**CNC router with tool changer, for panels up to 5 x 12 ft**

**Who and why**
- For joinery and furniture workshops that still cut, rout and drill panels on separate machines.
- 150 machines a year, sold through dealers.

**What it must do**
- Take sheets up to 1,524 x 3,658 mm and 80 mm thick, and rout to every edge.
- Load over one long side, clear while the machine waits. Table height 700 to 900 mm.
- Carry 3,000 N of boards spread on the table.
- Hold parts from 300 x 300 mm without clamps, against a 600 N cutting force.
- Give repeat parts up to 1,100 mm wide a reference corner.
- Run 12 mm cutters at up to 24,000 rpm.
- Change at least ten tools unattended. Customers own HSK-F63 holders, up to 6 kg and 120 mm across.
- Drill rows at 32 mm pitch, eight holes or more per stroke, anywhere on the sheet.
- Travel at 50 m/min along and across the sheet. Cut edges true to 0.2 mm.

**Where it must fit**
- Floor swept by the machine: 7.0 x 3.6 m. Height 3.3 m. Cabinet, pumps and free-standing controls stand outside this.
- Mass up to 6 t.
- Supply: 400 V three-phase, 20 kW without pumps; air at 6 bar; a 90 mm vacuum hose; a 250 mm extraction hose drawing 3,500 m³/h.
- Dusty workshop, two shifts, no daily greasing.
- Safety to ISO 19085-3.

**Cost and making**
- Works cost €60,000 at most, without cabinet and pumps.
- We cut, weld and assemble steel machinery. Our mills take plates but not machine frames, and our press brake cannot fold a 4 m length.

## Design

**1. The cutter sets the spindle**

600 N on a 12 mm cutter takes 600 x 0.006 = 3.6 N m. At 24,000 rpm that is 9 kW. I buy a 9 kW, 7.2 N m motor spindle with an HSK-F63 seat. At 150 machines a year, developing our own would not pay.

**2. The arm travels; table and loading side stay still**

- A moving table needs twice the sheet's length, 7.3 m, and the floor gives 7.0 m.
- A gantry puts a rail and a leg on the loading side.
- A cantilever arm keeps both rails behind the table and parks past its far end.

The price is tipping. With the head fully out, my mass estimates give: head 270 kg at 1.58 m from the front rail, beam with rails and screw 380 kg at 0.9 m, guard 85 kg at 1.9 m. That is 9.1 kN m, or about 18 kN of lift on the rear rail, 500 mm away.

Four long size 45 blocks carry the arm. The head hangs on the beam's far side, so the far front block takes most, about 20 kN. Catalogue ratings for this size are several times that. Webs between the girders turn each sleeper into a deep beam, so the table's weight helps to hold the arm down. The rear feet are anchored.

**3. A base from stock tube, with rails set in resin**

The rail girders are 200 x 300 x 8 hollow section and the table girders 200 x 300 x 6, on seven sleepers and 20 levelling feet. Filling the girders with concrete would damp them, but their 1.17 m³ adds 2.8 t and breaks the 6 t limit.

Our mills cannot take the frame, and sending out a 6 m weldment costs money and transport. So the seats for the X and Y rails, the rack and the X blocks are cast in 5 mm of epoxy against ground masters. The Z and drill rails sit in grooves milled in plates that we can handle.

**4. A tapered box beam**

The beam is 533 mm deep where it leaves the column and 421 mm at the tip, with 10 and 15 mm webs. Using the tip's section throughout, 600 N sideways at the spindle bends it 600 x 1,800³ / (3 x 210,000 x 2.95e8) = 0.02 mm. Twist, head, column, blocks and resin add to this. The machine skims its own table, which takes out the steady sag.

**5. A drive for each length**

- **X, rack and pinion.** A ball screw over 5 m long would whip below 400 rpm, and 40 mm lead needs 1,400. The motor gives 11 N m x 10 / 0.03 m x 0.94 = 3.45 kN against 600 N of cutting. Accelerating about 1,240 kg at 3 m/s² takes 3.7 kN plus the rotor's share, within the 10 kN peak. Speed is 56 m/min.
- **Y, 40 x 40 ball screw.** The 2:1 belt gives 1,500 rpm and 60 m/min. With both ends clamped and a 34 mm core, it whips near 2,200 rpm. A 20 mm lead would need 3,000. Force is 2π x 12.8 / 0.04 x 0.9 = 1.8 kN.
- **Z, 25 x 10 ball screw.** 2π x 4.8 / 0.01 x 0.9 = 2.7 kN lifts a slide of under 200 kg (2.0 kN, estimated). The 9 N m brake holds it without power.

Shock absorbers end X and Y travel; rubber buffers end Z.

**6. A table that the cutter may touch**

Eight phenolic laminate sections, 25 mm thick, form the top. Aluminium would spoil a cutter that went through. The face can be skimmed by 3 mm in all, and every metal piece lies deeper.

Sealing cord goes into grooves at 50 mm pitch. A 300 mm part takes a loop 244 mm square inside. At 0.5 bar and a friction of 0.3 it resists 244² x 0.05 x 0.3 = 890 N. Four of the table's bearers double as vacuum chambers, each with its own valve, so small jobs need not cover the whole table. Four air-raised pins form the reference corner.

**7. Tools ride with the arm**

A magazine at the table's end could cost over 4 s of travel each way. The 12-place disc therefore stands behind the column. Its pockets lie 2 x 280 x sin 15° = 145 mm apart, enough for 120 mm tools. Twelve 6 kg tools have 5.6 kg m²; full speed in 0.2 s takes 89 N m against a 200 N m peak.

A bought drill block has 18 spindles in an L, ten along the beam. Ten drills push 10 x 233 N = 2.3 kN, and the 80 mm lift cylinder holds 3.0 kN at 6 bar.

**8. Chips, cutters and people**

A brush hood on its own rail follows the work, and its 200 mm riser slides inside the 250 mm duct. Extraction air moves at 20 m/s there. A fixed fence in front would block loading, so the front guard travels: 8 mm polycarbonate panes, and curtains of two aramid plies with staggered slits. A caged fan hangs on it. Pressure mats round the table and a gate in the fence behind it are to trip the stop circuit; neither is in the model yet, and both must be laid out before release.

**9. Cables, air and grease**

Three energy chains serve X, Y and Z. Cabinet cables plug into five sockets on a closed terminal box. Servo, encoder and signal lines have separate sockets. One pump greases the X, Y and Z blocks, both ball nuts and the pinion.

**Making**

- Frames: sawn tube and laser-cut plate, welded, then painted. The rails' seats are drilled in line on the weldment.
- Long aprons: an aluminium extrusion, since our brake cannot fold 4 m. Its die is paid off over 1,200 m a year.
- Covers and brackets: laser-cut sheet, folded where needed.
- Carriage, slide, housings and nut brackets: milled aluminium, so that rails and bearings locate directly.
- Tool forks: milled acetal, whose jaws spring 5 mm.
- Bought: spindle, drill block, rails, screws, servos, gearboxes, cylinders, valves and chains.

**Assembly and service**

1. Weld, paint and level the base; cast the beds for the X rails and rack, then screw these on.
2. Fit vacuum pipes, grid and aprons.
3. Cast the beds for the X blocks and Y rails on the arm, set it on its blocks, fit the X drive and set its mesh.
4. Fit magazine, Y axis, carriage, Z axis, spindle, drills and hood.
5. Lay chains and lines, hang the guard, test the stop circuit and skim the table.

Hand holes reach the Y and magazine motors' plugs. The X motor plate slides to reset the mesh, and the Y motor plate to tension the belt.

**Check against the brief**

- Sheet and edges: met; the spindle covers 1,580 x 3,990 mm of the table.
- 80 mm thickness: met; the fan's cage clears the table edge by 108 mm. That is for passing under. Cutting through is **missed** with the cutter drawn, which stands 140 - 80 = 60 mm out of its chuck; it must give way to one that stands out over 80 mm. The magazine has room for tools 200 mm long.
- Loading side and height: met, 800 mm; over the table, the parked arm's foremost part is the fan, 240 mm past a full sheet's end.
- 3,000 N: met; even all on one bearer it bends 0.04 mm.
- Holding 300 mm parts: 890 N calculated, to be tested on real boards.
- Reference corner: met to 1,274 mm wide. Full sheets cover the pins and are set by hand, 30 mm in from the front and near edges, so that the cutter can pass their edges.
- Cutter speed and HSK-F63: met, the spindle has that seat and is rated for 24,000 rpm.
- Tools: met for number and width, 12 places for 120 mm tools. The forks' hold on 6 kg tools while the arm brakes is to be tested.
- Rows of eight: met, ten. Anywhere on the sheet: **missed**. The drills stop 191 mm short of the table's front edge, and the spindle bores that strip hole by hole. With full sheets 30 mm in, Y needs 191 - 30 = 161 mm more travel toward the front before release; that lengthens beam, rails, screw and guard, so tipping and whip must be worked out again, and the start pedestal must stand further out, clear of the guard.
- 50 m/min: met, 56 and 60.
- 0.2 mm: not shown. Twist, head, column, blocks and resin must be added to the beam's 0.02 mm, and so must the Y screw's growth, 0.02 mm per kelvin over its travel; then test cuts follow.
- Floor and height: met, about 6.4 x 3.25 m swept (3.25 + 0.16 = 3.41 m with the longer Y travel) and under 3.0 m high.
- Mass: estimated at 4.5 to 5 t, to be weighed.
- 20 kW: spindle and three axes give 16 kW, about 18 kW drawn at 90 % efficiency. Fans and 24 V circuits add under 0.5 kW. Met, since the control never drills while routing, and 600 N at 1 m/s takes only 0.6 kW of the axes' 7 kW.
- Air, vacuum and extraction connections: met, 6 bar, 90 mm and 250 mm.
- Dust and two shifts: the X, Y and Z blocks have wipers, and their rails cover strips. The three axes are greased automatically, the drill and hood guides by hand, which must not be needed daily; intervals and life to be worked out from the makers' ratings, then tested in dust.
- ISO 19085-3: **missed**, for want of dust extraction at the drills (see below) and of the mats and gate (section 8); all else is to be tested. The shield behind the Y belt's guard is 12 mm thick, like the motor plate beside it: a 3 mm sheet would leave slits of 9 to 10.5 mm beside the screw pulley. Between shield and motor plate 4.5 mm stay free, so that the plate can slide.
- €60,000: not costed; parts and hours must be priced before release. Stock tube, resin beds and bought units serve it.

A hazard and a trade-off remain. The drill block has no duct of its own, so its dust is left for people to breathe. Before release it must get a hood that clears the brush hood and the magazine's lid, and a branch of the 250 mm duct. A damper must give all the air to whichever is working, spindle or drills, because 20 m/s is already the least that carries chips. The model still has the shorter Y travel, with the beam, rails, screw, guard and pedestal position that go with it, and lacks the drills' hood, duct branch and damper, the mats, the gate and the longer cutter. Fully out, the block's drills reach only 53 mm below a 140 mm tool in the spindle, so longer tools go back to the magazine before deep boring.

design.py (build123d, millimetres) builds the pieces and their assembly, and ends with product, the parts list, where each made piece names the folder of its shop programs. Its other words: bodies: what moves as one, the first standing still; joins: how the copies of a body hold; joints: a tree, each at 0 in the pose drawn; stops: copies that meet at the end of a range; loops: pins that close a linkage; couples: gears, screws, belts and cables; cables: drawn only; order: each copy with the way it comes from, and how far; show: about six seconds of the product at work; beside: lies by the product; carries: the load of its use; yearly: how many are made in a year; spec: the ratings, loads, sizes and flows of such a product; drives: what moves each axis; tools: tool points with their payload; tolerances: datums, sizes and fits that matter, by piece. Part 1 of 7:

FILE: design.py
"""Flat-table CNC router, 5 x 12 ft: fixed vacuum table, travelling cantilever arm, motor spindle, drill block and disc magazine.

x runs across the table toward the operator (the machine's Y axis), y along the table (the machine's X axis), z up.
The origin lies on the floor under the table's near front corner."""

import math
from functools import cache

from build123d import *


class Sizes:
    """Named sizes that belong together."""

    def __init__(self, **sizes):
        vars(self).update(sizes)


# ---------------------------------------------------------------- travel

X_RANGE, Y_RANGE, Z_RANGE = (-4680, 20), (-170, 1660), (-305, 0)
HOOD_LIFT, DRILL_LIFT, DRILL_STROKE, PIN_STROKE = 160, 200, 68, 40  # air strokes
OVERRUN, LIMIT_TRIP = 5, 2  # from the end of a range to its buffer, and to where its limit switch opens
SWITCH_LEAD = 4  # a switch answers to an edge that is still this far short of its axis
LIMIT_EDGE = LIMIT_TRIP + SWITCH_LEAD

# ---------------------------------------------------------------- table

TABLE_W, TABLE_L, TABLE_Z = 1600, 4000, 800
FIELD_L, SECTION_W = 1000, 800  # four vacuum fields of two grid sections each
FIELD_YS = range(0, TABLE_L, FIELD_L)
GRID_T, GRID_PITCH, GROOVE = 25, 50, 6
SKIM = 3  # the most that the machine takes off the face and the groove floors when it cuts its own table flat; all metal lies deeper
PORT_XS, PORT_YS, PORT_D = range(-325, 276, 150), range(-375, 376, 150), 12  # from a section's middle
PLUG = Sizes(pitch=1.5, length=6, d=17, head=2.5, seat=18)
PLUG_SUNK = SKIM + GROOVE + PLUG.head
GRID_SCREWS = [(x, y) for x in (-350, 0, 350) for y in (-450, 0, 450)]
FIELD_SWITCH_X, FIELD_SWITCH_L = -100, 45
CHANNEL_W, CHANNEL_DEPTH, INLET_D, INLET_Y = 24, 7, 20, 35  # vacuum ways under the grid
PLATE_T = 10
PLATE_Z = TABLE_Z - GRID_T - PLATE_T
PINS = [(-390, 162), (-320, 220), (-320, 455), (-320, 840)]
PIN_RING_D, PIN_RING_T, PIN_BUSH_D = 80, 11, 36
RING = Sizes(top=GRID_T - SKIM - 0.5, step=GRID_T - PIN_RING_T + 0.3, bore=12.5, thread=15, core=19, recess=(14, 27, 2))
SHEET_X, SHEET_Y, SHEET_T = (-1570, -327), (169, 900), 2
GASKET_X, GASKET_Y = (-1525, -375), (225, 825)  # the cord that seals under the sheet
APRON_OUT, APRON_Z, APRON_T, APRON_BEVEL, END_APRON_T = 22, 580, 4, 10, 3
APRON_TOP = TABLE_Z - GRID_T
APRON_SCREW_ZS, APRON_SLOT = (605, 740), 2  # the end aprons' slots lie under the screws' heads
SKIRT = [(-140, 390), (APRON_OUT, 260)]  # lower edge of the far end apron's wing
FIELD_PLATE, FIELD_PLATE_YS, FIELD_PLATE_Z = (160, 105, 3), (607, 3390), 678
FIELD_BUTTONS = [(58, -32), (58, 32)]
STRIP, STRIP_YS, STRIP_Z = (390, 64, 12), (1285, 2675), 700
GALLERY = (STRIP[0] - 56, STRIP[1] - 14, 4, 8)  # length, width, depth and corner; shut by the apron
STRIP_PORTS = [(34 * (k - 4.5), z) for k in range(10) for z in (-16, 16)]
AIR_YS, AIR_Z = (155, 3838), 687
AIR_PORTS = [(y + dy, AIR_Z + dz) for y in AIR_YS for dy in (-18, 18) for dz in (-19, 19)]
AIR_TAG, AIR_TAG_Y = (20, 42, 1.5), 52
TIE_SCREWS = [(141, 595), (297, 729), (886, 729)]  # they hold the cable ties behind the front apron
CORNER_SEAM_X, CORNER_T = -40, 1.5
TOOL_SHELF = Sizes(x=-520, w=360, out=160, z=678, lip=45, t=3, hole=10, pitch=30, bar=(6, 22, 260), bar_x=32, screw_z=26)

# ---------------------------------------------------------------- base; box sections are (width, height, wall)

BASE_Y0, RAIL_GIRDER_YS = -820, (-920, 5230)  # the near end of the table's frame and both ends of the rail girders
RAIL_GIRDER_L = 6000  # a stock length; the rest is butt welded on over the first sleeper
SLEEPER, SLEEPER_X0, SLEEPER_TOP = (160, 80, 6), -2680, 125
SLEEPER_YS, END_SLEEPER_Y = range(-740, 3921, 932), 5100
FOOT_BOSS, FOOT_THREAD, FOOT_STUD, FOOT_LUG = (80, 80, 15), 20, (17, 80), 110
SILL, SILL_X, LEDGE_T = (100, 80, 5), 15, 4
SILL_HOLE_D, SILL_HOLE_Y, SILL_TOP_HOLES = 22, 1750, (8, (470, 990, 1020))
LEDGE_Z = SLEEPER_TOP + LEDGE_T
TABLE_GIRDER, TABLE_GIRDER_XS = (200, 300, 6), (-500, -1400)
RAIL_GIRDER, X_RAIL_XS = (200, 300, 8), (-2380, -1880)
GIRDER_TOP = SLEEPER_TOP + RAIL_GIRDER[1]
FOOT_XS = (*X_RAIL_XS, -60)  # under each rail, and within a spanner's reach of the sill
GIRDER_WEB = Sizes(h=288, t=8, y=70)  # on each sleeper, from girder to girder
EDGE_RIB = Sizes(ys=range(430, 3531, 620), t=8, outline=[(0, 0), (0, -200), (230, -60), (245, 0)])
EDGE_HOLE = Sizes(d=12, y=-10, z=462)
EDGE_TUBE, EDGE_XS, CROSS_YS = (140, 140, 5), (-215, -1510), (-750, -330, 500, 1500, 2500, 3500, 3930)
DECK_Z = GIRDER_TOP + EDGE_TUBE[1]
BOARD_X, BOARD_T = (-1495, -195), 12  # a little narrower than the deck
BEARER, BEARER_MID, BEARER_CAP_T, CAP_T = (120, 200, 5), 560, 10, 5
BEARER_END = APRON_OUT - APRON_T - BEARER_CAP_T
PLENUM_YS = (BEARER[0] / 2, *FIELD_YS[1:])
END_BEARER_Y = TABLE_L - BEARER[0] / 2

# ---------------------------------------------------------------- vacuum main

MAIN = Sizes(d=90, wall=4.3, x=-45, z=185, y0=300, y1=3440, clips=(950, 1950, 3360))
BRANCH = Sizes(d=50, wall=4, z=330, top=275, socket=30, ys=(515, 1230, 2400, 3190))
ELBOW_R, VALVE_L, NIPPLES = 45, 160, (64, 250)
SPIGOT_X, SPIGOT_L, HOSE_D, HOSE_R, HOSE_GRIP = -342, 60, 58, 90, 40

# ---------------------------------------------------------------- profile rails and servo drives, to their catalogues

RAIL_45 = Sizes(size="45 long", w=45, h=38, pitch=105, m=12, sunk=(20, 17), block=(86, 60, 171), steel=129, holes=(60, 80), block_m=10, under=9.5, grams=2750)
RAIL_30 = Sizes(size=30, w=28, h=26, pitch=80, m=8, sunk=(14, 12), block=(60, 45, 97), steel=70, holes=(40, 40), block_m=8, under=6, grams=880)
RAIL_25 = Sizes(size=25, w=23, h=22, pitch=60, m=6, sunk=(11, 9), block=(48, 40, 84), steel=58, holes=(35, 35), block_m=6, under=5.5, grams=510)
RAIL_20 = Sizes(size=20, w=20, h=17.5, pitch=60, m=5, sunk=(9.5, 8.5), block=(44, 30, 78), steel=50, holes=(32, 36), block_m=5, under=4.6, grams=300)
RAIL_STRIP = Sizes(lap=2, t=0.5)  # lies flush in the rail, over its screws
RAIL_GROOVE = Sizes(play=0.1, deep=3)  # locates a rail on a milled plate
BED = Sizes(t=5, shoulder=4, ledge=7)  # locates a rail or a block on a weldment
X_SERVO = Sizes(flange=130, t=12, pilot=110, circle=145, m=8, shaft=22, out=55, length=290)
Y_SERVO = Sizes(flange=130, t=12, pilot=110, circle=145, m=8, shaft=22, out=55, length=230)
Z_SERVO = Sizes(flange=100, t=10, pilot=95, circle=115, m=8, shaft=19, out=55, length=220)
MAGAZINE_SERVO = Sizes(flange=80, t=8, pilot=70, circle=90, m=5, shaft=19, out=35, length=130)
X_GEAR = Sizes(ratio=10, flange=180, t=15, holes=150, nose=(110, 38), body=125, length=150, shoulder=41, shaft=32, out=98, servo=X_SERVO)
MAGAZINE_GEAR = Sizes(ratio=40, flange=180, t=15, holes=150, nose=(70, 15), body=95, length=130, shoulder=22, shaft=25, out=66, servo=MAGAZINE_SERVO)
KEYS = {15: (5, 2), 19: (6, 2.5), 22: (6, 2.5), 25: (8, 3), 32: (10, 3)}  # DIN 6885: width, and height over the shaft
PLAY = 0.05  # between the fixed and the moving part of a bought unit
# Shock absorbers; proud: how far the body stands out of its stop. At full speed X brings 680 J onto one, Y 290 J onto two.
X_SHOCK = Sizes(thread=(45, 1.5), length=120, proud=15, stroke=50, rod=12, button=(35, 25), nut=(57, 10), joules=740, grams=1400)
Y_SHOCK = Sizes(thread=(25, 1.5), length=106, proud=23, stroke=23, rod=8, button=(23, 11), nut=(34, 8), joules=210, grams=315)
GREASE_PUMP = Sizes(x=-2365, y=5130, base=(160, 130, 6), holes=(140, 90), body=(120, 120, 90), tank=(110, 270), outlets=(16, 35))  # outlets: pitch and height
DISTRIBUTOR = Sizes(size=(36, 90, 25), holes=74, pitch=11, z=1610)
GREASE_HOLE = 9

# ---------------------------------------------------------------- X axis

X_SEAT, X_RAIL_Y0, X_RAIL_L, X_BLOCK_YS = (60, 20), -905, 5920, (3935, 4700)
X_RAIL_Z = GIRDER_TOP + X_SEAT[1] + BED.t
RACK = Sizes(module=2, teeth=780, beyond=17, side=24, pitch_x=-1958, screw_x=-1944, seat=(30, 20))
PINION_TEETH, PINION_W, PINION_Y = 30, 28, 5110
PINION_HUB, PINION_SHRINK = (52, 58), 0.04  # shrunk on, the hub holds 1000 N m against a peak of 300; the key only backs it up
PINION_R = RACK.module * PINION_TEETH / 2
PINION_X = RACK.pitch_x - PINION_R
RACK_PITCH = math.pi * RACK.module
RACK_Y0, RACK_L = PINION_Y - (RACK.teeth - RACK.beyond) * RACK_PITCH, RACK.teeth * RACK_PITCH
X_MOTOR_PLATE, X_MOTOR_HOLES, MESH_SLOT = (260, 220, 15), (224, 160), 4
X_STOP = Sizes(x=-2200, z=454, t=25, deep=120, ear=110, top=502)  # a plate between the rail girders, with an ear for the buffer
X_STRIKER, X_STRIKER_Y = (60, 60, 80), 4320
X_CAM, X_LIMIT = (12, 80, X_STOP.top - GIRDER_TOP), (-2310, 4600)
CHAIN_PACKING = (130, 60, 15)
TROUGH = Sizes(x=-2585, w=180, h=50, t=4, y0=-1000, y1=2140)
TERMINAL_BOX = Sizes(y=2400, z=260, size=(400, 230, 180), wall=4, lid_holes=(380, 210), back_holes=(330, 160), rail=(15, 30, 275))
CONNECTOR_PLATE = Sizes(t=5, tab=60, sockets=5, pitch=70, window=(86, 35), holes=(103, 32), air_zs=(-75, -25, 25, 75))  # window and holes for a size 16 B bulkhead housing
ENTRY_PLATE = Sizes(size=(164, 180, 8), window=(144, 140), holes=(140, 162))
BULKHEAD_THREAD, BULKHEAD_L = (20, 1.5), 24
PINION_GUARD = Sizes(x0=-2110, x1=-1925, half=66, lip=28, t=1.5, floor=3, notch=(-1963, 477), screws=(-2070, -2020))  # floor: its gap over the girder; notch: for the rack

# ---------------------------------------------------------------- arm

ARM_FOOT = Sizes(x0=-2460, x1=-1795, y0=3865, y1=5225, t=20, tab=(3985, 4065))
ARM_Z0 = X_RAIL_Z + RAIL_45.block[1] + BED.t
COLUMN_Z0 = ARM_Z0 + ARM_FOOT.t
ROOT_X, THROAT_X, TIP_X = -2436, -1822, -36
BEAM_Y0, BEAM_Y1, BEAM_TOP = 4000, 4330, 1545
ROOT_UNDER, TIP_UNDER = 974, 1124  # the beam's lower edge
BEAM_SLOPE = (TIP_UNDER - ROOT_UNDER) / (TIP_X - ROOT_X)
WALL_T, FAR_WEB_T, TIP_T, TIP_Y1 = 10, 15, 15, 4410
INNER_Y0, INNER_W = BEAM_Y0 + WALL_T, BEAM_Y1 - FAR_WEB_T - BEAM_Y0 - WALL_T
INNER_Y, WEB_TOP, WEB_X1 = INNER_Y0 + INNER_W / 2, BEAM_TOP - WALL_T, TIP_X - TIP_T
DIAPHRAGM_XS, DIAPHRAGM_H = (-1230, -640), 400
GUSSET = Sizes(t=15, xs=(ROOT_X, THROAT_X - 15), outline=[(0, 0), (570, 0), (570, 40), (400, 175), (150, 175), (60, 325), (0, 325)])  # stored tools to 140 across and 200 long pass over it
TOE = Sizes(length=120, nose=40, root_h=55, throat_h=205)  # gussets that carry the root and throat plates on over the near X blocks
COVER_T, COVER_LIP, COVER_SEAM = 2, 26, -1285
DUCT = Sizes(w=120, h=70, t=3, x1=-1600, y=4090)
AIR_UNIT_X, AIR_UNIT_Z = -2320, 715
HAND_HOLE = Sizes(x=-2200, z=1290, size=(240, 200))  # behind the root cover, for the Y servo's plugs, the Y switch and the cables

# ---------------------------------------------------------------- Y and Z axes

Y_SEAT, Y_RAIL_ZS, Y_RAIL_X0, Y_RAIL_L, Y_BLOCK_XS = (50, 35), (1175, 1495), -2415, 2360, (-2140, -1820)
Y_RAIL_Y, Y_SCREW_Z = BEAM_Y1 + Y_SEAT[1] + BED.t, sum(Y_RAIL_ZS) / 2
CARRIAGE = Sizes(x=-1960, w=480, z0=1120, z1=1880, t=48, channel=(150, 25))
CARRIAGE_Y = Y_RAIL_Y + RAIL_30.block[1]
Z_RAIL_XS, Z_RAIL_Y, Z_RAIL_Z0, Z_RAIL_L, Z_BLOCK_ZS = (-2140, -1780), CARRIAGE_Y + CARRIAGE.t - RAIL_GROOVE.deep, 1130, 720, (1490, 1790)
SLIDE = Sizes(x0=-2190, x1=-1585, z0=1380, z1=1850, t=30)
SLIDE_Y = Z_RAIL_Y + RAIL_25.block[1]
SLIDE_FACE = SLIDE_Y + SLIDE.t
BUFFER, RING_PROUD = (20, 25, 6), 0.6  # rubber buffer: diameter, height, stud; the narrowest bearing pair still stands proud of its housing, so that the cap clamps it
FLOAT = 1  # behind the far bearing's outer rings, which slide in their housing as the screw warms
# Ball screws to DIN 69051, nuts of form B. block and bracket: width, from the axis toward the block's foot, from the axis toward the bracket's foot, length; clear: from the bracket to each housing at the ends of the range.
Y_SCREW = Sizes(axis="Y", d=40, lead=40, travel=Y_RANGE, lead_in=170, clear=(35, 60), packing=2, block=(150, 41, 37, 50), block_holes=(122, 24), block_m=8, block_screw=70, dowel=(8, 24, 84),
                bearing=(30, 62, 32), lock=(45, 12, 1.5), cap=(110, 72, 8), cap_holes=(88, 48), cap_m=6, bracket=(150, 38, 42, 90), bracket_holes=(116, 50),
                nut=(63, 93, 70, 14, 78), nut_m=8, nut_holes=(-45, -15, 15, 45), end=(22, 105), end_key=30)
Z_SCREW = Sizes(axis="Z", d=25, lead=10, travel=Z_RANGE, lead_in=0, clear=(BUFFER[1] + OVERRUN,) * 2, packing=0, block=(136, 31, 28, 40), block_holes=(114, 20), block_m=6, block_screw=50, dowel=(6, 20, 76),
                bearing=(20, 47, 28), lock=(32, 10, 1), cap=(84, 54, 6), cap_holes=(66, 36), cap_m=5, bracket=(112, 27, 31, 60), bracket_holes=(86, 30),
                nut=(40, 62, 48, 12, 51), nut_m=6, nut_holes=(-45, 0, 45), buffers=86, end=(15, 88), end_key=28)
Y_STOP = Sizes(size=(30, 45, 72), y=4378, apart=205, striker=(120, 40, 55), pitch=40)  # above and below the screw
Y_CAM, Y_LIMIT = (40, 16, 10), (-2060, 4356)
LIMIT_BRACKET = Sizes(size=(50, 112, 3), back=12, holes=30)
Y_BEARING_X, Z_BEARING_Z = -2385, 1750
Y_SCREW_Y, Z_SCREW_Y = BEAM_Y1 + Y_SCREW.packing + Y_SCREW.block[1], SLIDE_Y - Z_SCREW.bracket[2]
Y_MOTOR_PLATE, Y_MOTOR_HOLES, BELT_SLOT = (240, 290, 12), (190, 256), 8
PULLEY_DS, PULLEY_L, PULLEY_SCREW, BELT_W, BELT_T = (60, 120), 30, (6, 12), 20, 4  # 24 and 48 teeth, 8M
PULLEY_X = Y_BEARING_X - Y_SCREW.end[1] + PULLEY_L
BELT_GUARD = Sizes(y0=4100, y1=4450, half=80, lip=28, deep=55, t=1.5, shield_y=4287, shield_t=Y_MOTOR_PLATE[2])
Z_MOTOR_PLATE, COUPLING, SLIT = (260, 110, 20), (50, 64), 1.5
Z_SWITCH_X, Z_SWITCH_HOLE = -2100, 20  # the hole lets its plug through the shelf

# ---------------------------------------------------------------- head

SHELF = Sizes(x0=-2600, x1=-1790, y0=4180, z0=1690, z1=2080, t=3, wing=-1505, wing_z=1850)
SHELF_TOP, SHELF_FACE = SHELF.z0 + SHELF.t, CARRIAGE_Y - SHELF.t
ISLANDS, ISLAND = (-2335, -1915), (200, 110, 190)
BOX, BOX_X, BOX_Y, BOX_WALL, BOX_BOSS = (130, 160, 66), -2125, 4370, 3, 8
BASE_BOX_X = -1680
PCB, PCB_HOLES = (110, 120, 1.6), (98, 108)
BOARD_PLUGS = [(0, -42), (-36, 36), (-36, 8), (-12, 36), (-12, 8), (12, 36), (12, 8), (36, 36)]  # the trunk's plug and seven ports
SPINDLE_X, SPINDLE_Y, GAUGE_Z = -1680, 4690, 1200  # the chuck's nose comes down to 15 mm above the table
SPINDLE = Sizes(side=142, nose=(110, 190), body=320, ears=(186, 16), ear_holes=166, rows=(-120, 0, 120))
SPINDLE_BRACKET = (SPINDLE.ears[0], 300, SPINDLE_Y - SPINDLE.side / 2 - SLIDE_FACE)
BRACKET_POCKETS = ((120, 80), 50, 12, (-60, 60))  # size, depth, corner and heights
HSK = Sizes(flange=63, flange_l=26, taper=38, taper_l=25, groove=55, groove_w=3.75, groove_z=18, flank=30, length=80)  # HSK-F63, DIN 69893-6
CUTTER_D, CUTTER_L, TOOL_L = 12, 100, 140
HEAD_PLATE = Sizes(x0=-2030, x1=-1505, y1=5035, t=15, neck=4625, neck_x=-1830)
HEAD_TOP = SLIDE.z1 + HEAD_PLATE.t
DUST = Sizes(x=-1640, y=4900, d=250, riser=200, t=2, top=2350, flange=266, holes=220, flange_t=5, guide_t=6, hose=620)
HOOD_Z, HOOD_T, HOOD_R, BRUSH, HOOD_RODS = GAUGE_Z + 20, 6, 120, (10, 135), [(-1795, 4610), (-1795, 4730)]  # the plate closes round the spindle's nose
HOOD_ARM = Sizes(y=4570, section=(15, 60), top=1480, block_z=1445, holes=36)
DRILL_RAIL_XS, DRILL_RAIL_Z0, DRILL_RAIL_L, DRILL_BLOCK_ZS = (-2095, -1865), 1425, 420, (1670, 1790)
DRILL_PLATE, DRILL_X, DRILL_PLATE_Z = (300, 435, 32), -1980, 1400
DRILL_WINDOW = ((130, 190), 20, 270)  # size, corner and height
DRILL_RAIL_Y = SLIDE_FACE - RAIL_GROOVE.deep
DRILL_PLATE_Y = DRILL_RAIL_Y + RAIL_20.block[1]
DRILL_BLOCK = Sizes(w=330, deep=325, h=140, z=1380, pitch=32, along_x=10, along_y=8, bit=105, case=255, gear=(168, 248), module=2, teeth=16)
DRILL_MOTOR = Sizes(meshes=5, teeth=18, d=116, top=425)  # the spindle that it drives, counted from 0
DRILL_Y = DRILL_PLATE_Y + DRILL_PLATE[2]
# Round air cylinders: bore, rod, nose thread and its length, stroke, how far the rod stands out, thread on the rod and its length
PIN_CYLINDER = Sizes(kind="stopper cylinder, spring return", bore=25, rod=12, nose=(22, 22), stroke=PIN_STROKE, out=TABLE_Z - SKIM - 1 - PLATE_Z, stud=None, extended=False, switches=1)
HOOD_CYLINDER = Sizes(kind="air cylinder, double acting, with extended rod", bore=32, rod=12, nose=(30, 14), stroke=HOOD_LIFT, out=HEAD_TOP - HOOD_Z - HOOD_T - 15, stud=(10, 35), extended=True, switches=2)
# With the unit's weight it holds down 3500 N: a row of ten drills pushes 2300 N, and the control feeds no more than one row at a time.
DRILL_CYLINDER = Sizes(kind="air cylinder, double acting, with piloted check valves", bore=80, rod=25, nose=(36, 14), stroke=DRILL_LIFT, out=HEAD_TOP - DRILL_PLATE_Z - DRILL_PLATE[1], stud=(16, 26), extended=False, switches=2)
SWITCH_HUB = Sizes(size=(30, 150, 18), holes=136, pitch=15, at=[(-1535, 4640), (-85, 330)])  # on the head plate and under the table

# ---------------------------------------------------------------- magazine

POCKETS, POCKET_R, DISC_R, DISC_T, DISC_Z = 12, 280, 230, 12, 882  # so low that the drills pass over its lid while the spindle cuts
CHANGE_RESERVE = 5  # the change position lies this far inside the Y range, so that it can be taught to either side
MAGAZINE_X = SPINDLE_X + Y_RANGE[0] + CHANGE_RESERVE - POCKET_R
# wrap: degrees that each lip reaches past the tool's middle; ramp: the lead-in's angle; tip: the rib's height where it bears; grip: how far the seat is drawn into the groove.
FORK = Sizes(t=16, w=84, back=95, front=34, jaw=10, slit=8, root=62, wrap=35, ramp=20, tip=3.4, grip=0.3, holes=(-80, 24), dowels=(-86, -60))
POCKET_Z = DISC_Z + DISC_T + FORK.t / 2 + HSK.groove_z
MAGAZINE_LID = Sizes(side=650, back=13, t=2, z=POCKET_Z + HSK.taper_l + 6, notch=124, posts=540, post_d=20, rim_r=315, rim_h=38, gap=13)  # gap: degrees to each side of the change position
HUB = Sizes(d=120, t=14, boss=56, length=36, spigot=50, spigot_l=10, circle=90)
STAND, STAND_PLATE, STAND_WINDOW = (200, 200, 6), (280, 220, 15), 134
STAND_HOLE = Sizes(size=(150, 150), corner=20, z=635)  # a hand reaches the servo's plugs
MAGAZINE_GEAR_Z = DISC_Z - HUB.length - MAGAZINE_GEAR.shoulder
STAND_TOP = MAGAZINE_GEAR_Z - MAGAZINE_GEAR.t - STAND_PLATE[2]

# ---------------------------------------------------------------- guard and pedestal

GUARD_TUBE, GUARD_BAR, CURTAIN_BAR = (60, 60, 3), (60, 120, 3), (40, 40, 3)
GUARD = Sizes(x=220, ys=(4375, 5200), z0=400, z1=1790, rails=(430, 1050, 1320), arms=(1170, 1490), bar_x=-900, curtain_x=-1460, curtain_z=1520, mast=2030, post=180)
GUARD_IN, GUARD_OUT = GUARD.x - GUARD_TUBE[0] / 2, GUARD.x + GUARD_TUBE[0] / 2
GUARD_FLANGE = (70, 410, 15)
PANE_T, PANE_Y, WINDOW_Z, KICK_Z, RAIL_HOLES = 8, (4350, 5225), (1322, 1700), (400, 1050), 20  # the panes lap the frame all round, and stop a thrown cutter as ISO 19085-1 class A asks
PANE_SIDE_ZS = {"Window": (1450, 1570), "Kick pane": (595, 740, 885)}
TRAY = Sizes(z=1055, z1=1318, out=170, y=(4520, 4960), back=(4420, 5155), t=3)
TIE = Sizes(tube=(20, 20, 3), y=4315, z=1640, x0=-1850, posts=(-1830, -70), clip_x=100)
CURTAIN_T, CURTAIN_STRIP, CURTAIN_Z, CURTAIN_DROP_X = 2, 100, 808, 62
FAN = Sizes(x=125, y=3980, z=998, r=154, post=300)  # its cage clears work 100 high at the table's edge
POST = Sizes(x=385, y=3990, turn=-40, tube=(120, 120, 3), h=740, slope=35, foot=(230, 230, 8), t=3, frame_t=6, window=(104, 84), screws=(122, 94))

# ---------------------------------------------------------------- energy chains

# Link pitch, height and width; links before the bend, joints in the bend, links after it.
X_CHAIN = Sizes(axis="X", pitch=100, h=55, w=150, lead=1, bent=5, run=25, sense=-1, ends=("base", "arm"))
Y_CHAIN = Sizes(axis="Y", pitch=80, h=55, w=110, lead=2, bent=6, run=13, sense=1, ends=("arm", "carriage"))
Z_CHAIN = Sizes(axis="Z", pitch=50, h=40, w=100, lead=4, bent=6, run=3, sense=1, ends=("carriage", "slide"))
CHAIN_WALL, CHAIN_LIFT, CHAIN_PIN, TONGUE, TONGUE_HOLE = 4, 4, 12, 100, 70
X_CHAIN_Y, Y_CHAIN_X, Z_CHAIN_AT, BRACKET_T = 1550, -1480, (-2575, 4520, 2020), 6

# ---------------------------------------------------------------- screws
# All go in with a medium thread lock, which also seals those in the plenums; only those at polycarbonate and ABS, which it would crack, have a nylon patch instead.

PITCH = {3: 0.5, 4: 0.7, 5: 0.8, 6: 1, 8: 1.25, 10: 1.5, 12: 1.75, 16: 2, 20: 2.5}
CLEARANCE = {3: 3.4, 4: 4.5, 5: 5.5, 6: 6.6, 8: 9, 10: 11, 12: 13.5}
COARSE = {6: 7}  # ISO 273 coarse, for screws that lie metres apart
COUNTERBORE = {5: 10, 6: 11, 8: 15, 10: 18}
CAP, BUTTON, WASHERED = "ISO4762", "ISO7380", "button head screw with captive wide washer"
HEADS = {CAP: {3: (5.5, 3, 2.5), 4: (7, 4, 3), 5: (8.5, 5, 4), 6: (10, 6, 5), 8: (13, 8, 6), 10: (16, 10, 8), 12: (18, 12, 10)},
         BUTTON: {4: (7.6, 2.2, 2.5), 5: (9.5, 2.75, 3), 6: (10.5, 3.3, 4)}, WASHERED: {5: (9.5, 2.75, 3)}}  # diameter, height, key
NUTS, THIN_NUTS = {5: (8, 4.7), 6: (10, 5.2), 10: (16, 8.4)}, {10: (16, 5), 12: (18, 6), 20: (30, 10)}  # across flats and height
FLANGE_NUT = Sizes(m=10, across=15, h=10, flange=(22, 2))
REAM_STOCK = 0.2
WIDE_WASHER, WIDE_HOLE = (15, 1.2), 9  # outside and thickness; the hole under it takes a rivet nut's head
RIVET_NUT = Sizes(m=5, d=7, length=11, plain=4, head=(8, 0.5), bulge=(9, 1.5))
CLINCH_NUT = Sizes(m=5, d=8.7, h=2, shank=(6.4, 0.9))
SENSOR_THREAD, BUTTON_THREAD, PORT_THREAD, PORT_L = (12, 1), (22, 1), (10, 1), 10
BUTTON_HOLE, LUG = 22.5, Sizes(t=1, reach=13, h=16)
LEAD_IN = 0.5  # the chamfer on a fit
GROMMET_D = 36  # where a cable passes a wall

STEEL, SHEET_STEEL, ALUMINIUM = "mild steel S235", "steel DC01", "aluminium 6061-T6"
LIMIT_KIND = "normally closed limit switch"
BASE_GREY, APRON_GREY, ARM_GREY, WHITE = "#c6c7c2 paint", "#b0bac6 paint", "#c8ccd8 paint", "#e2e2e4 paint"


# ================================================================ places and features

UP, DOWN = (Align.CENTER, Align.CENTER, Align.MIN), (Align.CENTER, Align.CENTER, Align.MAX)
CORNER, CUT = (Align.MIN, Align.MIN, Align.MIN), Mode.SUBTRACT
WAYS = {"+X": ((1, 0, 0), (0, 1, 0)), "-X": ((-1, 0, 0), (0, -1, 0)), "+Y": ((0, 1, 0), (-1, 0, 0)),
        "-Y": ((0, -1, 0), (1, 0, 0)), "+Z": ((0, 0, 1), (1, 0, 0)), "-Z": ((0, 0, -1), (1, 0, 0))}
PIECES, AT, BODY = {}, {}, {}  # by a piece's name: what it is, where its copies lie, and their bodies
SCREWS, DOWELS = {}, {}  # their sizes
DOWEL_SLOT, DOWEL_FLOOR = 2, 2.5  # how much longer than wide a dowel's slot is, and how far its hole is drilled past its end


def facing(way, *points):
    """A place at each point, with its z axis along way and its y axis upright where it can be."""
    return [Plane(point, x_dir=WAYS[way][1], z_dir=WAYS[way][0]).location for point in points]


def on(places, spots, way="+Z"):
    """The same pattern of spots on each of the places."""
    return [place * spot for place in places for spot in facing(way, *spots)]


def corners(a, b, z=0):
    return [(i * a / 2, j * b / 2, z) for i in (-1, 1) for j in (-1, 1)]


def ring(d, count, z=0, start=0):
    turns = [math.radians(start + 360 * k / count) for k in range(count)]
    return [(d / 2 * math.cos(turn), d / 2 * math.sin(turn), z) for turn in turns]


def under(x):
    """The height of the beam's lower edge."""
    return ROOT_UNDER + BEAM_SLOPE * (x - ROOT_X)


def enter(name, body, places, words):
    PIECES[name], AT[name] = words, places
    BODY[name] = body if isinstance(body, list) else [body] * len(places)


def made(name, body, material, finish, places, **words):
    enter(name, body, places, {"folder": name.lower().replace(" ", "_"), "material": material, "finish": finish, **words})


def bought(name, body, what, material, finish, places, **words):
    enter(name, body, places, {"bought": what, "material": material, "finish": finish, **words})


def fasten(name, body, standard, m, length, grip, places):
    """Screws that clamp grip mm onto the tapped face on which the places lie."""
    SCREWS[name] = Sizes(standard=standard, m=m, length=length, grip=grip, depth=length - grip + math.ceil(2 * PITCH[m]), faces=places)
    named = {"material": "bolt steel 23MnB4", "finish": "zinc steel", "threads": [thread(True, m, PITCH[m], 0, -length)]} if standard == WASHERED else {}
    enter(name, body, [place * Pos(0, 0, grip) for place in places], {"bought": f"{standard} M{m}x{length}", **named})


def dowelled(name, body, d, length, places):
    """Dowels pressed into the face on which the places lie; they stand proud of it by half their length."""
    DOWELS[name] = Sizes(d=d, length=length, middles=places)
    enter(name, body, on(places, [(0, 0, -length / 2)]), {"bought": f"ISO2338 {d}x{length}"})


def behind(places, wall):
    """The places on the other side of a wall, looking away from it."""
    return on(places, [(0, 0, -wall)], "-Z")


def nutted(name, wall):
    """Nuts for screws that pass through a wall too thin to tap."""
    screw = SCREWS[f"{name} screw"]
    enter(f"{name} nut", BODY[f"{name} screw"], behind(screw.faces, wall), {"bought": f"ISO4032 M{screw.m}"})


def thread(male, d, pitch, start, end):
    """A thread on a piece's own z axis."""
    return {"male": male, "d": d, "pitch": pitch, "from": [0, 0, start], "to": [0, 0, end]}


def seen_from(piece, places, copy=0):
    """Places of the product, in a piece's own frame."""
    back = AT[piece][copy].inverse()
    return [back * place for place in places]


def takes(piece, name):
    """Lists the tapped holes that those screws find in a bought piece."""
    screw = SCREWS[name]
    for place in seen_from(piece, screw.faces[: len(screw.faces) // len(AT[piece])]):
        ends = [list((place * Pos(0, 0, z)).position) for z in (0, -screw.depth)]
        PIECES[piece].setdefault("threads", []).append({"male": False, "d": screw.m, "pitch": PITCH[screw.m], "from": ends[0], "to": ends[1]})


def hole(places, d, depth):
    """Round holes into the faces on which the places lie."""
    with Locations(*places):
        Cylinder(d / 2, depth, align=DOWN, mode=CUT)


def bore(piece, places, d, depth):
    """The same, at places of the product."""
    hole(seen_from(piece, places), d, depth)


def tapped(piece, *names, through=0, copy=0):
    """The tapped holes of those screws: through a wall of that thickness, or blind with the core drilled deeper."""
    for screw in (SCREWS[name] for name in names):
        places = seen_from(piece, screw.faces, copy)
        hole(places, screw.m, through or screw.depth)
        if not through and "folder" in PIECES[piece]:
            hole(places, core(screw.m), screw.depth + 2 * PITCH[screw.m])


def core(m):
    return round(m - PITCH[m] + 0.01, 1)


def cleared(piece, *names, sunk=0, slot=0, sizes=CLEARANCE):
    """The clearance holes of those screws; sunk: the depth of a counterbore for the head; slot: how far the piece can be shifted along its x."""
    for name in names:
        screw, places = SCREWS[name], seen_from(piece, AT[name])
        if slot:
            with BuildSketch(*[Plane.XY.offset(place.position.Z) for place in places[:1]]) as slots:
                with Locations(*[(place.position.X, place.position.Y) for place in places]):
                    SlotCenterToCenter(slot, CLEARANCE[screw.m])
            extrude(slots.sketch, amount=screw.grip, both=True, mode=CUT)
        else:
            hole(places, WIDE_HOLE if screw.standard == WASHERED else sizes[screw.m], screw.length)
        if sunk:
            hole([place * Pos(0, 0, sunk) for place in places], COUNTERBORE[screw.m], sunk)


def dowel_holes(pin, places, spare=1):
    """spare: how far the reamer goes past the dowel's end."""
    with Locations(*places):
        Cylinder(pin.d / 2, pin.length + 2 * spare, mode=CUT)
        Cylinder((pin.d - REAM_STOCK) / 2, pin.length + 2 * DOWEL_FLOOR, mode=CUT)


def reamed(piece, name, through=1):
    """The holes of those dowels: through a wall of that thickness, or blind with the drill gone deeper."""
    dowel_holes(DOWELS[name], seen_from(piece, DOWELS[name].middles), through)


def located(piece, name):
    """A hole for the first of two dowels, and for the second a slot that points at it: it clocks the piece and forgives their distance."""
    pin, (hole_at, slot_at) = DOWELS[name], seen_from(piece, DOWELS[name].middles)
    dowel_holes(pin, [hole_at])
    with BuildSketch(Plane(slot_at.position, x_dir=hole_at.position - slot_at.position, z_dir=slot_at.z_axis.direction)) as slot:
        SlotCenterToCenter(DOWEL_SLOT, pin.d)
    extrude(slot.sketch, amount=pin.length / 2 + 1, both=True, mode=CUT)


def rod(d, z0, z1, mode=Mode.ADD):
    """A round length on the z axis."""
    with Locations((0, 0, z0)):
        Cylinder(d / 2, z1 - z0, align=UP, mode=mode)


def slab(xs, ys, zs, mode=Mode.ADD):
    """A square block between pairs of limits."""
    with Locations((min(xs), min(ys), min(zs))):
        Box(*[abs(b - a) for a, b in (xs, ys, zs)], align=CORNER, mode=mode)


def hexagon(across, z0, z1, mode=Mode.ADD):
    with BuildSketch(Plane.XY.offset(z0)) as flats:
        RegularPolygon(across / 2, 6, major_radius=False)
    extrude(flats.sketch, amount=z1 - z0, mode=mode)


def turned(*profile, mode=Mode.ADD):
    """A round body about z, from the (radius, z) corners of its section."""
    with BuildSketch(Plane.XZ) as section:
        Polygon(*profile, align=None)
    revolve(section.sketch, Axis.Z, mode=mode)


def plate(outline, t, z=0, mode=Mode.ADD):
    with BuildSketch(Plane.XY.offset(z)) as face:
        Polygon(*outline, align=None)
    extrude(face.sketch, amount=t, dir=(0, 0, 1), mode=mode)


def pad(size, radius=5):
    """A plate with round corners, centred on the origin."""
    with BuildSketch() as face:
        RectangleRounded(*size[:2], radius)
    extrude(face.sketch, amount=size[2])


def window(piece, places, w, h, depth, radius=15):
    """Openings with round corners, at places of the product."""
    with BuildSketch(*[Plane(place) for place in seen_from(piece, places)]) as opening:
        RectangleRounded(w, h, radius)
    extrude(opening.sketch, amount=-depth, mode=CUT)


def box_tube(section, length):
    """A hot-finished hollow section, EN 10210."""
    w, h, wall = section
    with BuildSketch() as face:
        RectangleRounded(w, h, 1.5 * wall)
        RectangleRounded(w - 2 * wall, h - 2 * wall, 0.5 * wall, mode=CUT)
    extrude(face.sketch, amount=length)


def channel(w, h, t, length):
    """A channel with its back on the x axis, open toward y."""
    slab((-w / 2, w / 2), (0, h), (0, length))
    slab((t - w / 2, w / 2 - t), (t, h), (0, length), CUT)


def folded(middle, t, width):
    """A sheet bent square at each corner of its middle line, to an inner radius of its thickness."""
    points = [Vector(*point) for point in middle]
    normals = [Vector(a.Y - b.Y, b.X - a.X).normalized() for a, b in zip(points, points[1:])]
    out = [normals[0], *(a + b for a, b in zip(normals, normals[1:])), normals[-1]]
    with BuildSketch() as section:
        Polygon(*[p + n * t / 2 for p, n in zip(points, out)], *[p - n * t / 2 for p, n in zip(points[::-1], out[::-1])], align=None)
        for point, a, b in zip(points[1:], normals, normals[1:]):
            inward = (a + b) * a.cross(b).Z * t / 2
            for corner, radius in ((point - inward, 2 * t), (point + inward, t)):
                fillet(section.vertices().sort_by_distance(corner)[0], radius)
    extrude(section.sketch, amount=width, dir=(0, 0, 1))


def spur_gear(module, teeth, z0, z1):
    """Involute teeth of 20 degrees; the first one points along x."""
    pitch_r, backlash = module * teeth / 2, 0.05 * module
    involute = lambda r: math.tan(a := math.acos(min(1, pitch_r * math.cos(math.radians(20)) / r))) - a
    half = lambda r: (math.pi * module / 2 - backlash) / (2 * pitch_r) + involute(pitch_r) - involute(r)
    flank = [(r, half(r)) for r in (pitch_r + module * f for f in (-1.25, -0.9, -0.6, -0.2, 0.2, 0.6, 1))]
    tooth = [*[(r, -a) for r, a in flank], *reversed(flank)]
    plate([(r * math.cos(turn := a + 2 * math.pi * k / teeth), r * math.sin(turn)) for k in range(teeth) for r, a in tooth], z1 - z0, z0)


def key(d, z0, z1):
    """A parallel key on the +x side of a shaft."""
    slab((0, d / 2 + KEYS[d][1]), (-KEYS[d][0] / 2, KEYS[d][0] / 2), (z0, z1))


def keyed_bore(d, z0, z1, tight=0):
    rod(d - tight, z0, z1, CUT)
    slab((0, d / 2 + KEYS[d][1] + 0.3), (-KEYS[d][0] / 2, KEYS[d][0] / 2), (z0, z1), CUT)


def lead_in(d, z, way=1):
    """A chamfer on the mouth of a bore on the z axis; way: the side to which it opens."""
    turned((0, z), (d / 2 + LEAD_IN, z), (d / 2, z - way * LEAD_IN), (0, z - way * LEAD_IN), mode=CUT)


# ================================================================ standard parts


@cache
def make_screw(name):
    screw = SCREWS[name]
    (d, h, across), z = HEADS[screw.standard][screw.m], WIDE_WASHER[1] if screw.standard == WASHERED else 0
    with BuildPart() as part:
        crown = [(d / 2, h)] if screw.standard == CAP else [(d / 2, z + 0.15 * h), (0.45 * d, z + 0.4 * h), (0.3 * d, z + h)]
        washer = [(WIDE_WASHER[0] / 2, 0), (WIDE_WASHER[0] / 2, z)] if z else []
        turned((0, -screw.length), (screw.m / 2, -screw.length), (screw.m / 2, 0), *washer, (d / 2, z), *crown, (0, z + h))
        hexagon(across, z + 0.45 * h, z + h, CUT)
    return part.part


@cache
def make_set_screw(m, length):
    with BuildPart() as part:
        rod(m, -length, 0)
        hexagon(m / 2, -0.39 * length, 0, CUT)
    return part.part


@cache
def make_nut(m, thin=False):
    across, h = (THIN_NUTS if thin else NUTS)[m]
    with BuildPart() as part:
        hexagon(across, 0, h)
        rod(m, 0, h, CUT)
    return part.part


@cache
def make_flange_nut():
    n = FLANGE_NUT
    with BuildPart() as part:
        rod(n.flange[0], 0, n.flange[1])
        hexagon(n.across, 0, n.h)
        rod(n.m, 0, n.h, CUT)
    return part.part


@cache
def make_dowel(name):
    pin = DOWELS[name]
    with BuildPart() as part:
        rod(pin.d, 0, pin.length)
        chamfer(part.edges().filter_by(GeomType.CIRCLE), pin.d / 10)
    return part.part


@cache
def make_rivet_nut():
    """As set in the guard's tubes."""
    n, wall = RIVET_NUT, GUARD_TUBE[2]
    with BuildPart() as part:
        rod(n.d, -n.length, 0)
        rod(n.head[0], 0, n.head[1])
        rod(n.bulge[0], -wall - n.bulge[1], -wall)
        rod(n.m, -n.length, 0, CUT)
        rod(CLEARANCE[n.m], -n.plain, n.head[1], CUT)
    return part.part


@cache
def make_clinch_nut():
    n = CLINCH_NUT
    with BuildPart() as part:
        rod(n.d, 0, n.h)
        rod(n.shank[0], -n.shank[1], 0)
        rod(n.m, -n.shank[1], n.h, CUT)
    return part.part


def grommets(name, body, wall, places):
    bought(name, body, f"rubber grommet {GROMMET_D}, for a wall of {wall}", "rubber EPDM", "black rubber", places)


@cache
def make_grommet(wall):
    r = GROMMET_D / 2
    with BuildPart() as part:
        turned((r - 3, -wall - 3), (r, -wall - 3), (r + 1.5, -wall), (r, -wall), (r, 0), (r + 3, 0), (r + 3, 2), (r - 2, 2), (r - 3, 1))
    return part.part


@cache
def make_earth_lug():
    with BuildPart() as part:
        rod(10, 0, LUG.t)
        slab((-3, 3), (-LUG.reach, 0), (0, LUG.t))
        with Locations((0, -LUG.reach)):
            Cylinder(4, LUG.h, align=UP)
        rod(5.3, 0, LUG.t, CUT)
    return part.part


def rail_outline(s, gap=0):
    w, waist = s.w / 2 + gap, 0.38 * s.w + gap
    side = [(w, 0), (w, 0.35 * s.h + gap), (waist, 0.5 * s.h + gap), (waist, 0.6 * s.h - gap), (w, 0.75 * s.h - gap), (w, s.h + gap)]
    return side + [(-x, y) for x, y in reversed(side)]


def rail_holes(s, length):
    count = int((length - 30) // s.pitch) + 1
    return [length / 2 + (k - (count - 1) / 2) * s.pitch for k in range(count)]


def guideway(axis, s, length, bodies, rails, stations, rail_screw, block_screw, grip, covered=True):
    """Profile rails with a block at each station, their screws and their cover strips."""
    what = f"profile rail guide, size {s.size}, preloaded, with end wipers and grease port"
    bought(f"{axis} rail", bodies[0], what, "bearing steel 100Cr6", "steel", rails)
    bought(f"{axis} block", bodies[1], what, "bearing steel 100Cr6", "steel", on(rails, [(0, 0, z) for z in stations]), grams=s.grams)
    fasten(f"{axis} rail screw", bodies[0], CAP, s.m, rail_screw, s.h - s.sunk[1], on(rails, [(0, 0, z) for z in rail_holes(s, length)], "+Y"))
    fasten(f"{axis} block screw", bodies[1], CAP, s.block_m, block_screw, grip, on(AT[f"{axis} block"], [(x, s.block[1], z) for x, z, _ in corners(*s.holes)], "+Y"))
    takes(f"{axis} block", f"{axis} block screw")
    if covered:
        bought(f"{axis} rail strip", bodies[0], f"self-adhesive cover strip for size {s.size}", "stainless spring steel 301", "steel", rails)


def bedded(name, body, places):
    """No mill here takes the weldments, so the guides' seats and reference shoulders are cast on them against ground masters."""
    bought(name, body, "epoxy casting resin for machine beds", "resin", "#45474a plastic", places)


def make_bed(name, screws, width, edge, zs):
    """Under a rail, rack or block whose side lies at x = edge."""
    with BuildPart() as part:
        slab((edge + BED.ledge - width, edge + BED.ledge), (-BED.t, 0), zs)
        slab((edge, edge + BED.ledge), (0, BED.shoulder), zs)
        cleared(name, screws)
    return part.part


def rail_grooves(piece, rails, s, length):
    """Right along a plate of that length."""
    with Locations(*seen_from(piece, AT[rails])):
        Box(s.w + RAIL_GROOVE.play, RAIL_GROOVE.deep, 2 * length, align=(Align.CENTER, Align.MIN, Align.CENTER), mode=CUT)


def cover_strip(s, length, mode=Mode.ADD):
    half = s.sunk[0] / 2 + RAIL_STRIP.lap
    slab((-half, half), (s.h - RAIL_STRIP.t, s.h), (0, length), mode)


@cache
def make_rail_strip(s, length):
    with BuildPart() as part:
        cover_strip(s, length)
    return part.part


@cache
def make_rail(s, length, covered=True):
    with BuildPart() as part:
        plate(rail_outline(s), length)
        places = facing("+Y", *[(0, s.h, z) for z in rail_holes(s, length)])
        hole(places, CLEARANCE[s.m], s.h)
        hole(places, *s.sunk)
        if covered:
            cover_strip(s, length, CUT)
    return part.part


@cache
def make_block(axis, s):
    w, h, length = s.block
    with BuildPart() as part:
        slab((-w / 2, w / 2), (s.under, h), (-s.steel / 2, s.steel / 2))
        slab((1 - w / 2, w / 2 - 1), (s.under, h - 1.5), (-length / 2, length / 2))
        plate(rail_outline(s, PLAY), length, -length / 2, CUT)
        tapped(f"{axis} block", f"{axis} block screw")
    return part.part


def servo(name, bodies, what, s, place, grams):
    bought(f"{name} servo", bodies[0], what, "aluminium A380", "black paint", [place], grams=round(0.75 * grams))
    bought(f"{name} servo rotor", bodies[1], what, "steel C45", "steel", [place], grams=round(0.25 * grams))
    fasten(f"{name} servo screw", bodies[0], CAP, s.m, {8: 22, 6: 20, 5: 16}[s.m], s.t, on([place], ring(s.circle, 4, start=45)))


def servo_sockets(s):
    """The mouths of the power and the encoder socket."""
    return [(0, -s.flange / 2 - 20, z) for z in (s.length - 70, s.length - 20)]


def sockets_of(name, s):
    return [tuple(place.position) for place in on(AT[f"{name} servo"], servo_sockets(s))]


def rotor_outline(s, gap=0):
    journal, drum, z0, z1 = s.shaft / 2 + 4 + gap, 0.27 * s.flange + 10 * gap, 30 - gap, s.length - 55 + gap
    return [(0, -4), (journal, -4), (journal, z0), (drum, z0), (drum, z1), (10 + gap, z1), (10 + gap, z1 + 30), (0, z1 + 30)]


@cache
def make_servo(s):
    notch = s.circle / math.sqrt(2) - 2.2 * s.m
    with BuildPart() as part:
        pad((s.flange, s.flange, s.t))
        rod(s.pilot, -4, 0)
        for w, h in ((s.flange, notch), (notch, s.flange)):
            slab((-w / 2, w / 2), (-h / 2, h / 2), (s.t, s.length - 40))
        rod(notch, s.length - 40, s.length)
        with Locations(*facing("-Y", *servo_sockets(s))):
            Cylinder(13, 0.3 * s.flange + 10, align=DOWN)
        hole(facing("+Z", *ring(s.circle, 4, s.t, 45)), CLEARANCE[s.m], s.t + 4)
        turned(*rotor_outline(s, PLAY), mode=CUT)
    return part.part


@cache
def make_rotor(s):
    with BuildPart() as part:
        turned(*rotor_outline(s))
        rod(s.shaft, -s.out, -4)
        key(s.shaft, 2 - s.out, max(-s.out + 26, -10 - s.out / 2))
    return part.part


def reducer(name, bodies, g, place, grams):
    what = f"planetary gearbox {g.ratio}:1, low backlash"
    bought(f"{name} gearbox", bodies[0], what, "steel C45", "dark grey paint", [place], grams=round(0.7 * grams))
    bought(f"{name} gearbox output", bodies[1], what, "steel C45", "steel", [place], grams=round(0.24 * grams))
    bought(f"{name} gearbox input", bodies[2], what, "steel C45", "steel", [place], grams=round(0.06 * grams))


def carrier_outline(g, gap=0):
    journal, disc = g.shaft / 2 + 4 + gap, g.body / 2 - 15 + gap
    return [(0, -g.shoulder), (journal, -g.shoulder), (journal, 30 - gap), (disc, 30 - gap), (disc, 65 + gap), (0, 65 + gap)]


def sun_outline(g, gap=0):
    return [(0, 42), (10 + gap, 42), (10 + gap, 72 - gap), (27 + gap, 72 - gap), (27 + gap, 84 + gap), (22 + gap, 84 + gap), (22 + gap, g.length - 8 + 100 * gap), (0, g.length - 8 + 100 * gap)]


@cache
def make_gearbox(name, g):
    side = g.servo.flange / 2
    with BuildPart() as part:
        pad((g.flange, g.flange, g.t), 10)
        rod(g.nose[0], -g.nose[1], 0)
        rod(g.body, g.t, g.length - 45)
        slab((-side, side), (-side, side), (g.length - 45, g.length))
        rod(g.servo.pilot, g.length - 5, g.length, CUT)
        hole(facing("+Z", *corners(g.holes, g.holes, g.t)), CLEARANCE[10], g.t)
        turned(*carrier_outline(g, PLAY), mode=CUT)
        turned(*sun_outline(g, PLAY), mode=CUT)
        tapped(f"{name} gearbox", f"{name} servo screw")
    return part.part


@cache
def make_gearbox_output(name, g):
    with BuildPart() as part:
        turned(*carrier_outline(g))
        rod(g.shaft, -g.out, -g.shoulder)
        key(g.shaft, 2 - g.out, -g.shoulder - 2)
        rod(21, 40, 65, CUT)
        tapped(f"{name} gearbox output", f"{name} shaft screw")
    return part.part


@cache
def make_gearbox_input(g):
    with BuildPart() as part:
        turned(*sun_outline(g))
        keyed_bore(g.servo.shaft, g.length - g.servo.out - 1, g.length)
    return part.part


def air_cylinder(name, bodies, c, places, grams):
    what = f"{c.kind}, bore {c.bore}, rod {c.rod}, stroke {c.stroke}, nose M{c.nose[0]} x 1.5, 6 bar, with {'a position switch' if c.switches == 1 else 'two position switches'}"
    studs = [thread(True, c.stud[0], PITCH[c.stud[0]], -c.out, -c.out - c.stud[1])] if c.stud else []
    bought(f"{name} cylinder", bodies[0], what, "aluminium 6061-T6", "aluminium", places, grams=grams, threads=[thread(True, c.nose[0], 1.5, 0, -c.nose[1])])
    bought(f"{name} rod", bodies[1], what, "stainless steel 304", "chrome", places, threads=studs)


def cylinder_length(c):
    return c.stroke + 65


def switch_spots(c):
    """The outer faces of the position switches: the first one sees the piston drawn in."""
    return [(c.bore / 2 + 10, 0, 32 + z) for z in (c.stroke, 0)[:c.switches]]


@cache
def make_cylinder(c):
    with BuildPart() as part:
        rod(c.bore + 6, 0, cylinder_length(c))
        rod(c.nose[0], -c.nose[1], 0)
        for z in (0, cylinder_length(c) - 20):
            rod(c.bore + 9, z, z + 20)
        for x, _, z in switch_spots(c):
            rod(c.bore + 8, z - 4, z + 4)
            slab((0, x), (-4, 4), (z - 11, z + 11))
        rod(c.rod + 2 * PLAY, -c.nose[1], 22, CUT)
        rod(c.bore, 22, 42 + c.stroke, CUT)
    return part.part


@cache
def make_piston_rod(c):
    piston = 22 + (0 if c.extended else c.stroke)
    with BuildPart() as part:
        rod(c.rod, -c.out, piston)
        rod(c.bore - 2 * PLAY, piston, piston + 20)
        if c.stud:
            rod(c.stud[0], -c.out - c.stud[1], -c.out)
    return part.part


def buffers(name, body, size, places):
    bought(name, body, f"rubber buffer {size[0]} x {size[1]} with M{size[2]} stud", "rubber NR", "black rubber", places, threads=[thread(True, size[2], PITCH[size[2]], 0, -1.5 * size[2])])


@cache
def make_buffer(size):
    with BuildPart() as part:
        rod(size[0], 0, size[1])
        rod(size[2], -1.5 * size[2], 0)
    return part.part


def shock_reach(s):
    return s.proud + s.stroke + s.button[1]


def shock_absorbers(name, body, s, places, nuts):
    """places: on the face of each stop; nuts: where their lock rings lie."""
    size = f"M{s.thread[0]} x {s.thread[1]}"
    bought(name, body, f"hydraulic shock absorber {size}, stroke {s.stroke}, {s.joules} J", "steel C45", "blackened steel", places, grams=s.grams, threads=[thread(True, *s.thread, s.proud, s.proud - s.length)])
    bought(f"{name} nut", body, f"slotted lock ring {size}", "steel C45", "blackened steel", nuts, threads=[thread(False, *s.thread, 0, s.nut[1])])

@cache
def make_shock_absorber(s):
    """In one piece with its plunger, which stands out."""
    with BuildPart() as part:
        rod(s.thread[0], s.proud - s.length, s.proud)
        rod(s.rod, s.proud, s.proud + s.stroke)
        rod(s.button[0], s.proud + s.stroke, shock_reach(s))
    return part.part


@cache
def make_lock_ring(s):
    d, h = s.nut
    with BuildPart() as part:
        rod(d, 0, h)
        with PolarLocations(d / 2, 4):
            Box(4, 5, 2 * h, mode=CUT)
        rod(s.thread[0], 0, h, CUT)
    return part.part


def sensor(name, body, place, kind="home switch"):
    """place: on the sensing face, looking back along the barrel."""
    bought(name, body, f"inductive {kind} M12, range 4 mm on steel and aluminium alike, 24 V, PNP, with plug", "brass C360", "nickel", [place], grams=35, threads=[thread(True, *SENSOR_THREAD, 0, 80)])


def cam_places(switch, travel, length):
    """The middles of the two cams that open a limit switch, and keep it open over the buffer's stroke."""
    return [switch + end + side * (LIMIT_EDGE + length / 2) for end, side in zip(travel, (-1, 1))]


@cache
def make_sensor():
    with BuildPart() as part:
        rod(SENSOR_THREAD[0], 0, 80)
        rod(10, 80, 92)
    return part.part


def hub_ports():
    return [(0, SWITCH_HUB.pitch * (k - 3.5), SWITCH_HUB.size[2] + 6) for k in range(8)]


@cache
def make_switch_hub():
    with BuildPart() as part:
        pad(SWITCH_HUB.size)
        with Locations(*hub_ports()):
            Cylinder(5, 6, align=DOWN)
        cleared("Switch hub", "Head hub screw")
    return part.part


@cache
def make_distributor():
    with BuildPart() as part:
        pad(DISTRIBUTOR.size, 2)
        cleared("Grease distributor", "Y distributor screw")
    return part.part


def push_button(name, body, what, colour, places):
    bought(name, body, what + ", 22 mm, 24 V", "PA6", colour + " plastic", places, grams=45, threads=[thread(True, *BUTTON_THREAD, 0, -14)])


@cache
def make_button(mushroom=False):
    with BuildPart() as part:
        head = [(14.5, 10), (9, 10), (9, 16), (20, 16), (20, 23), (12, 28), (0, 29)] if mushroom else [(14.5, 6), (13, 8), (10, 8), (10, 11), (0, 11)]
        turned((0, -36), (9.5, -36), (9.5, -14), (BUTTON_THREAD[0] / 2, -14), (BUTTON_THREAD[0] / 2, 0), (14.5, 0), *head)
    return part.part


@cache
def make_button_ring():
    with BuildPart() as part:
        rod(28, 0, 6)
        with PolarLocations(14, 4):
            Box(2, 3, 12, mode=CUT)
        rod(BUTTON_THREAD[0], 0, 6, CUT)
    return part.part


@cache
def make_strip_fitting():
    with BuildPart() as part:
        rod(PORT_THREAD[0], -5, 0)
        hexagon(14, 0, 8)
        rod(14, 8, 18)
        rod(6, -5, 18, CUT)
        rod(8, 4, 18, CUT)
    return part.part


@cache
def make_coupling_socket():
    with BuildPart() as part:
        rod(PORT_THREAD[0], -PORT_L, 0)
        hexagon(17, 0, 6)
        turned((0, 6), (7.5, 6), (7.5, 10), (10, 10), (10, 22), (8.5, 24), (0, 24))
        rod(6, -PORT_L, 24, CUT)
    return part.part


@cache
def make_end_washer():
    with BuildPart() as part:
        rod(42, 0, 4)
        rod(CLEARANCE[10], 0, 4, CUT)
    return part.part


def make_tube(section, length):
    with BuildPart() as part:
        box_tube(section, length)
    return part.part


@cache
def make_bar(size):
    """A length of flat bar."""
    with BuildPart() as part:
        Box(*size, align=UP)
    return part.part


def make_pipe(d, wall, length):
    with BuildPart() as part:
        rod(d, 0, length)
        rod(d - 2 * wall, 0, length, CUT)
    return part.part


def make_cap(section):
    """Closes the end of a hollow section, short of its edge by half a wall for the weld; the hole vents it."""
    with BuildPart() as part:
        pad((section[0] - section[2], section[1] - section[2], CAP_T), section[2])
        hole([Pos(0, 20 - section[1] / 2, CAP_T)], 6.6, CAP_T)
    return part.part
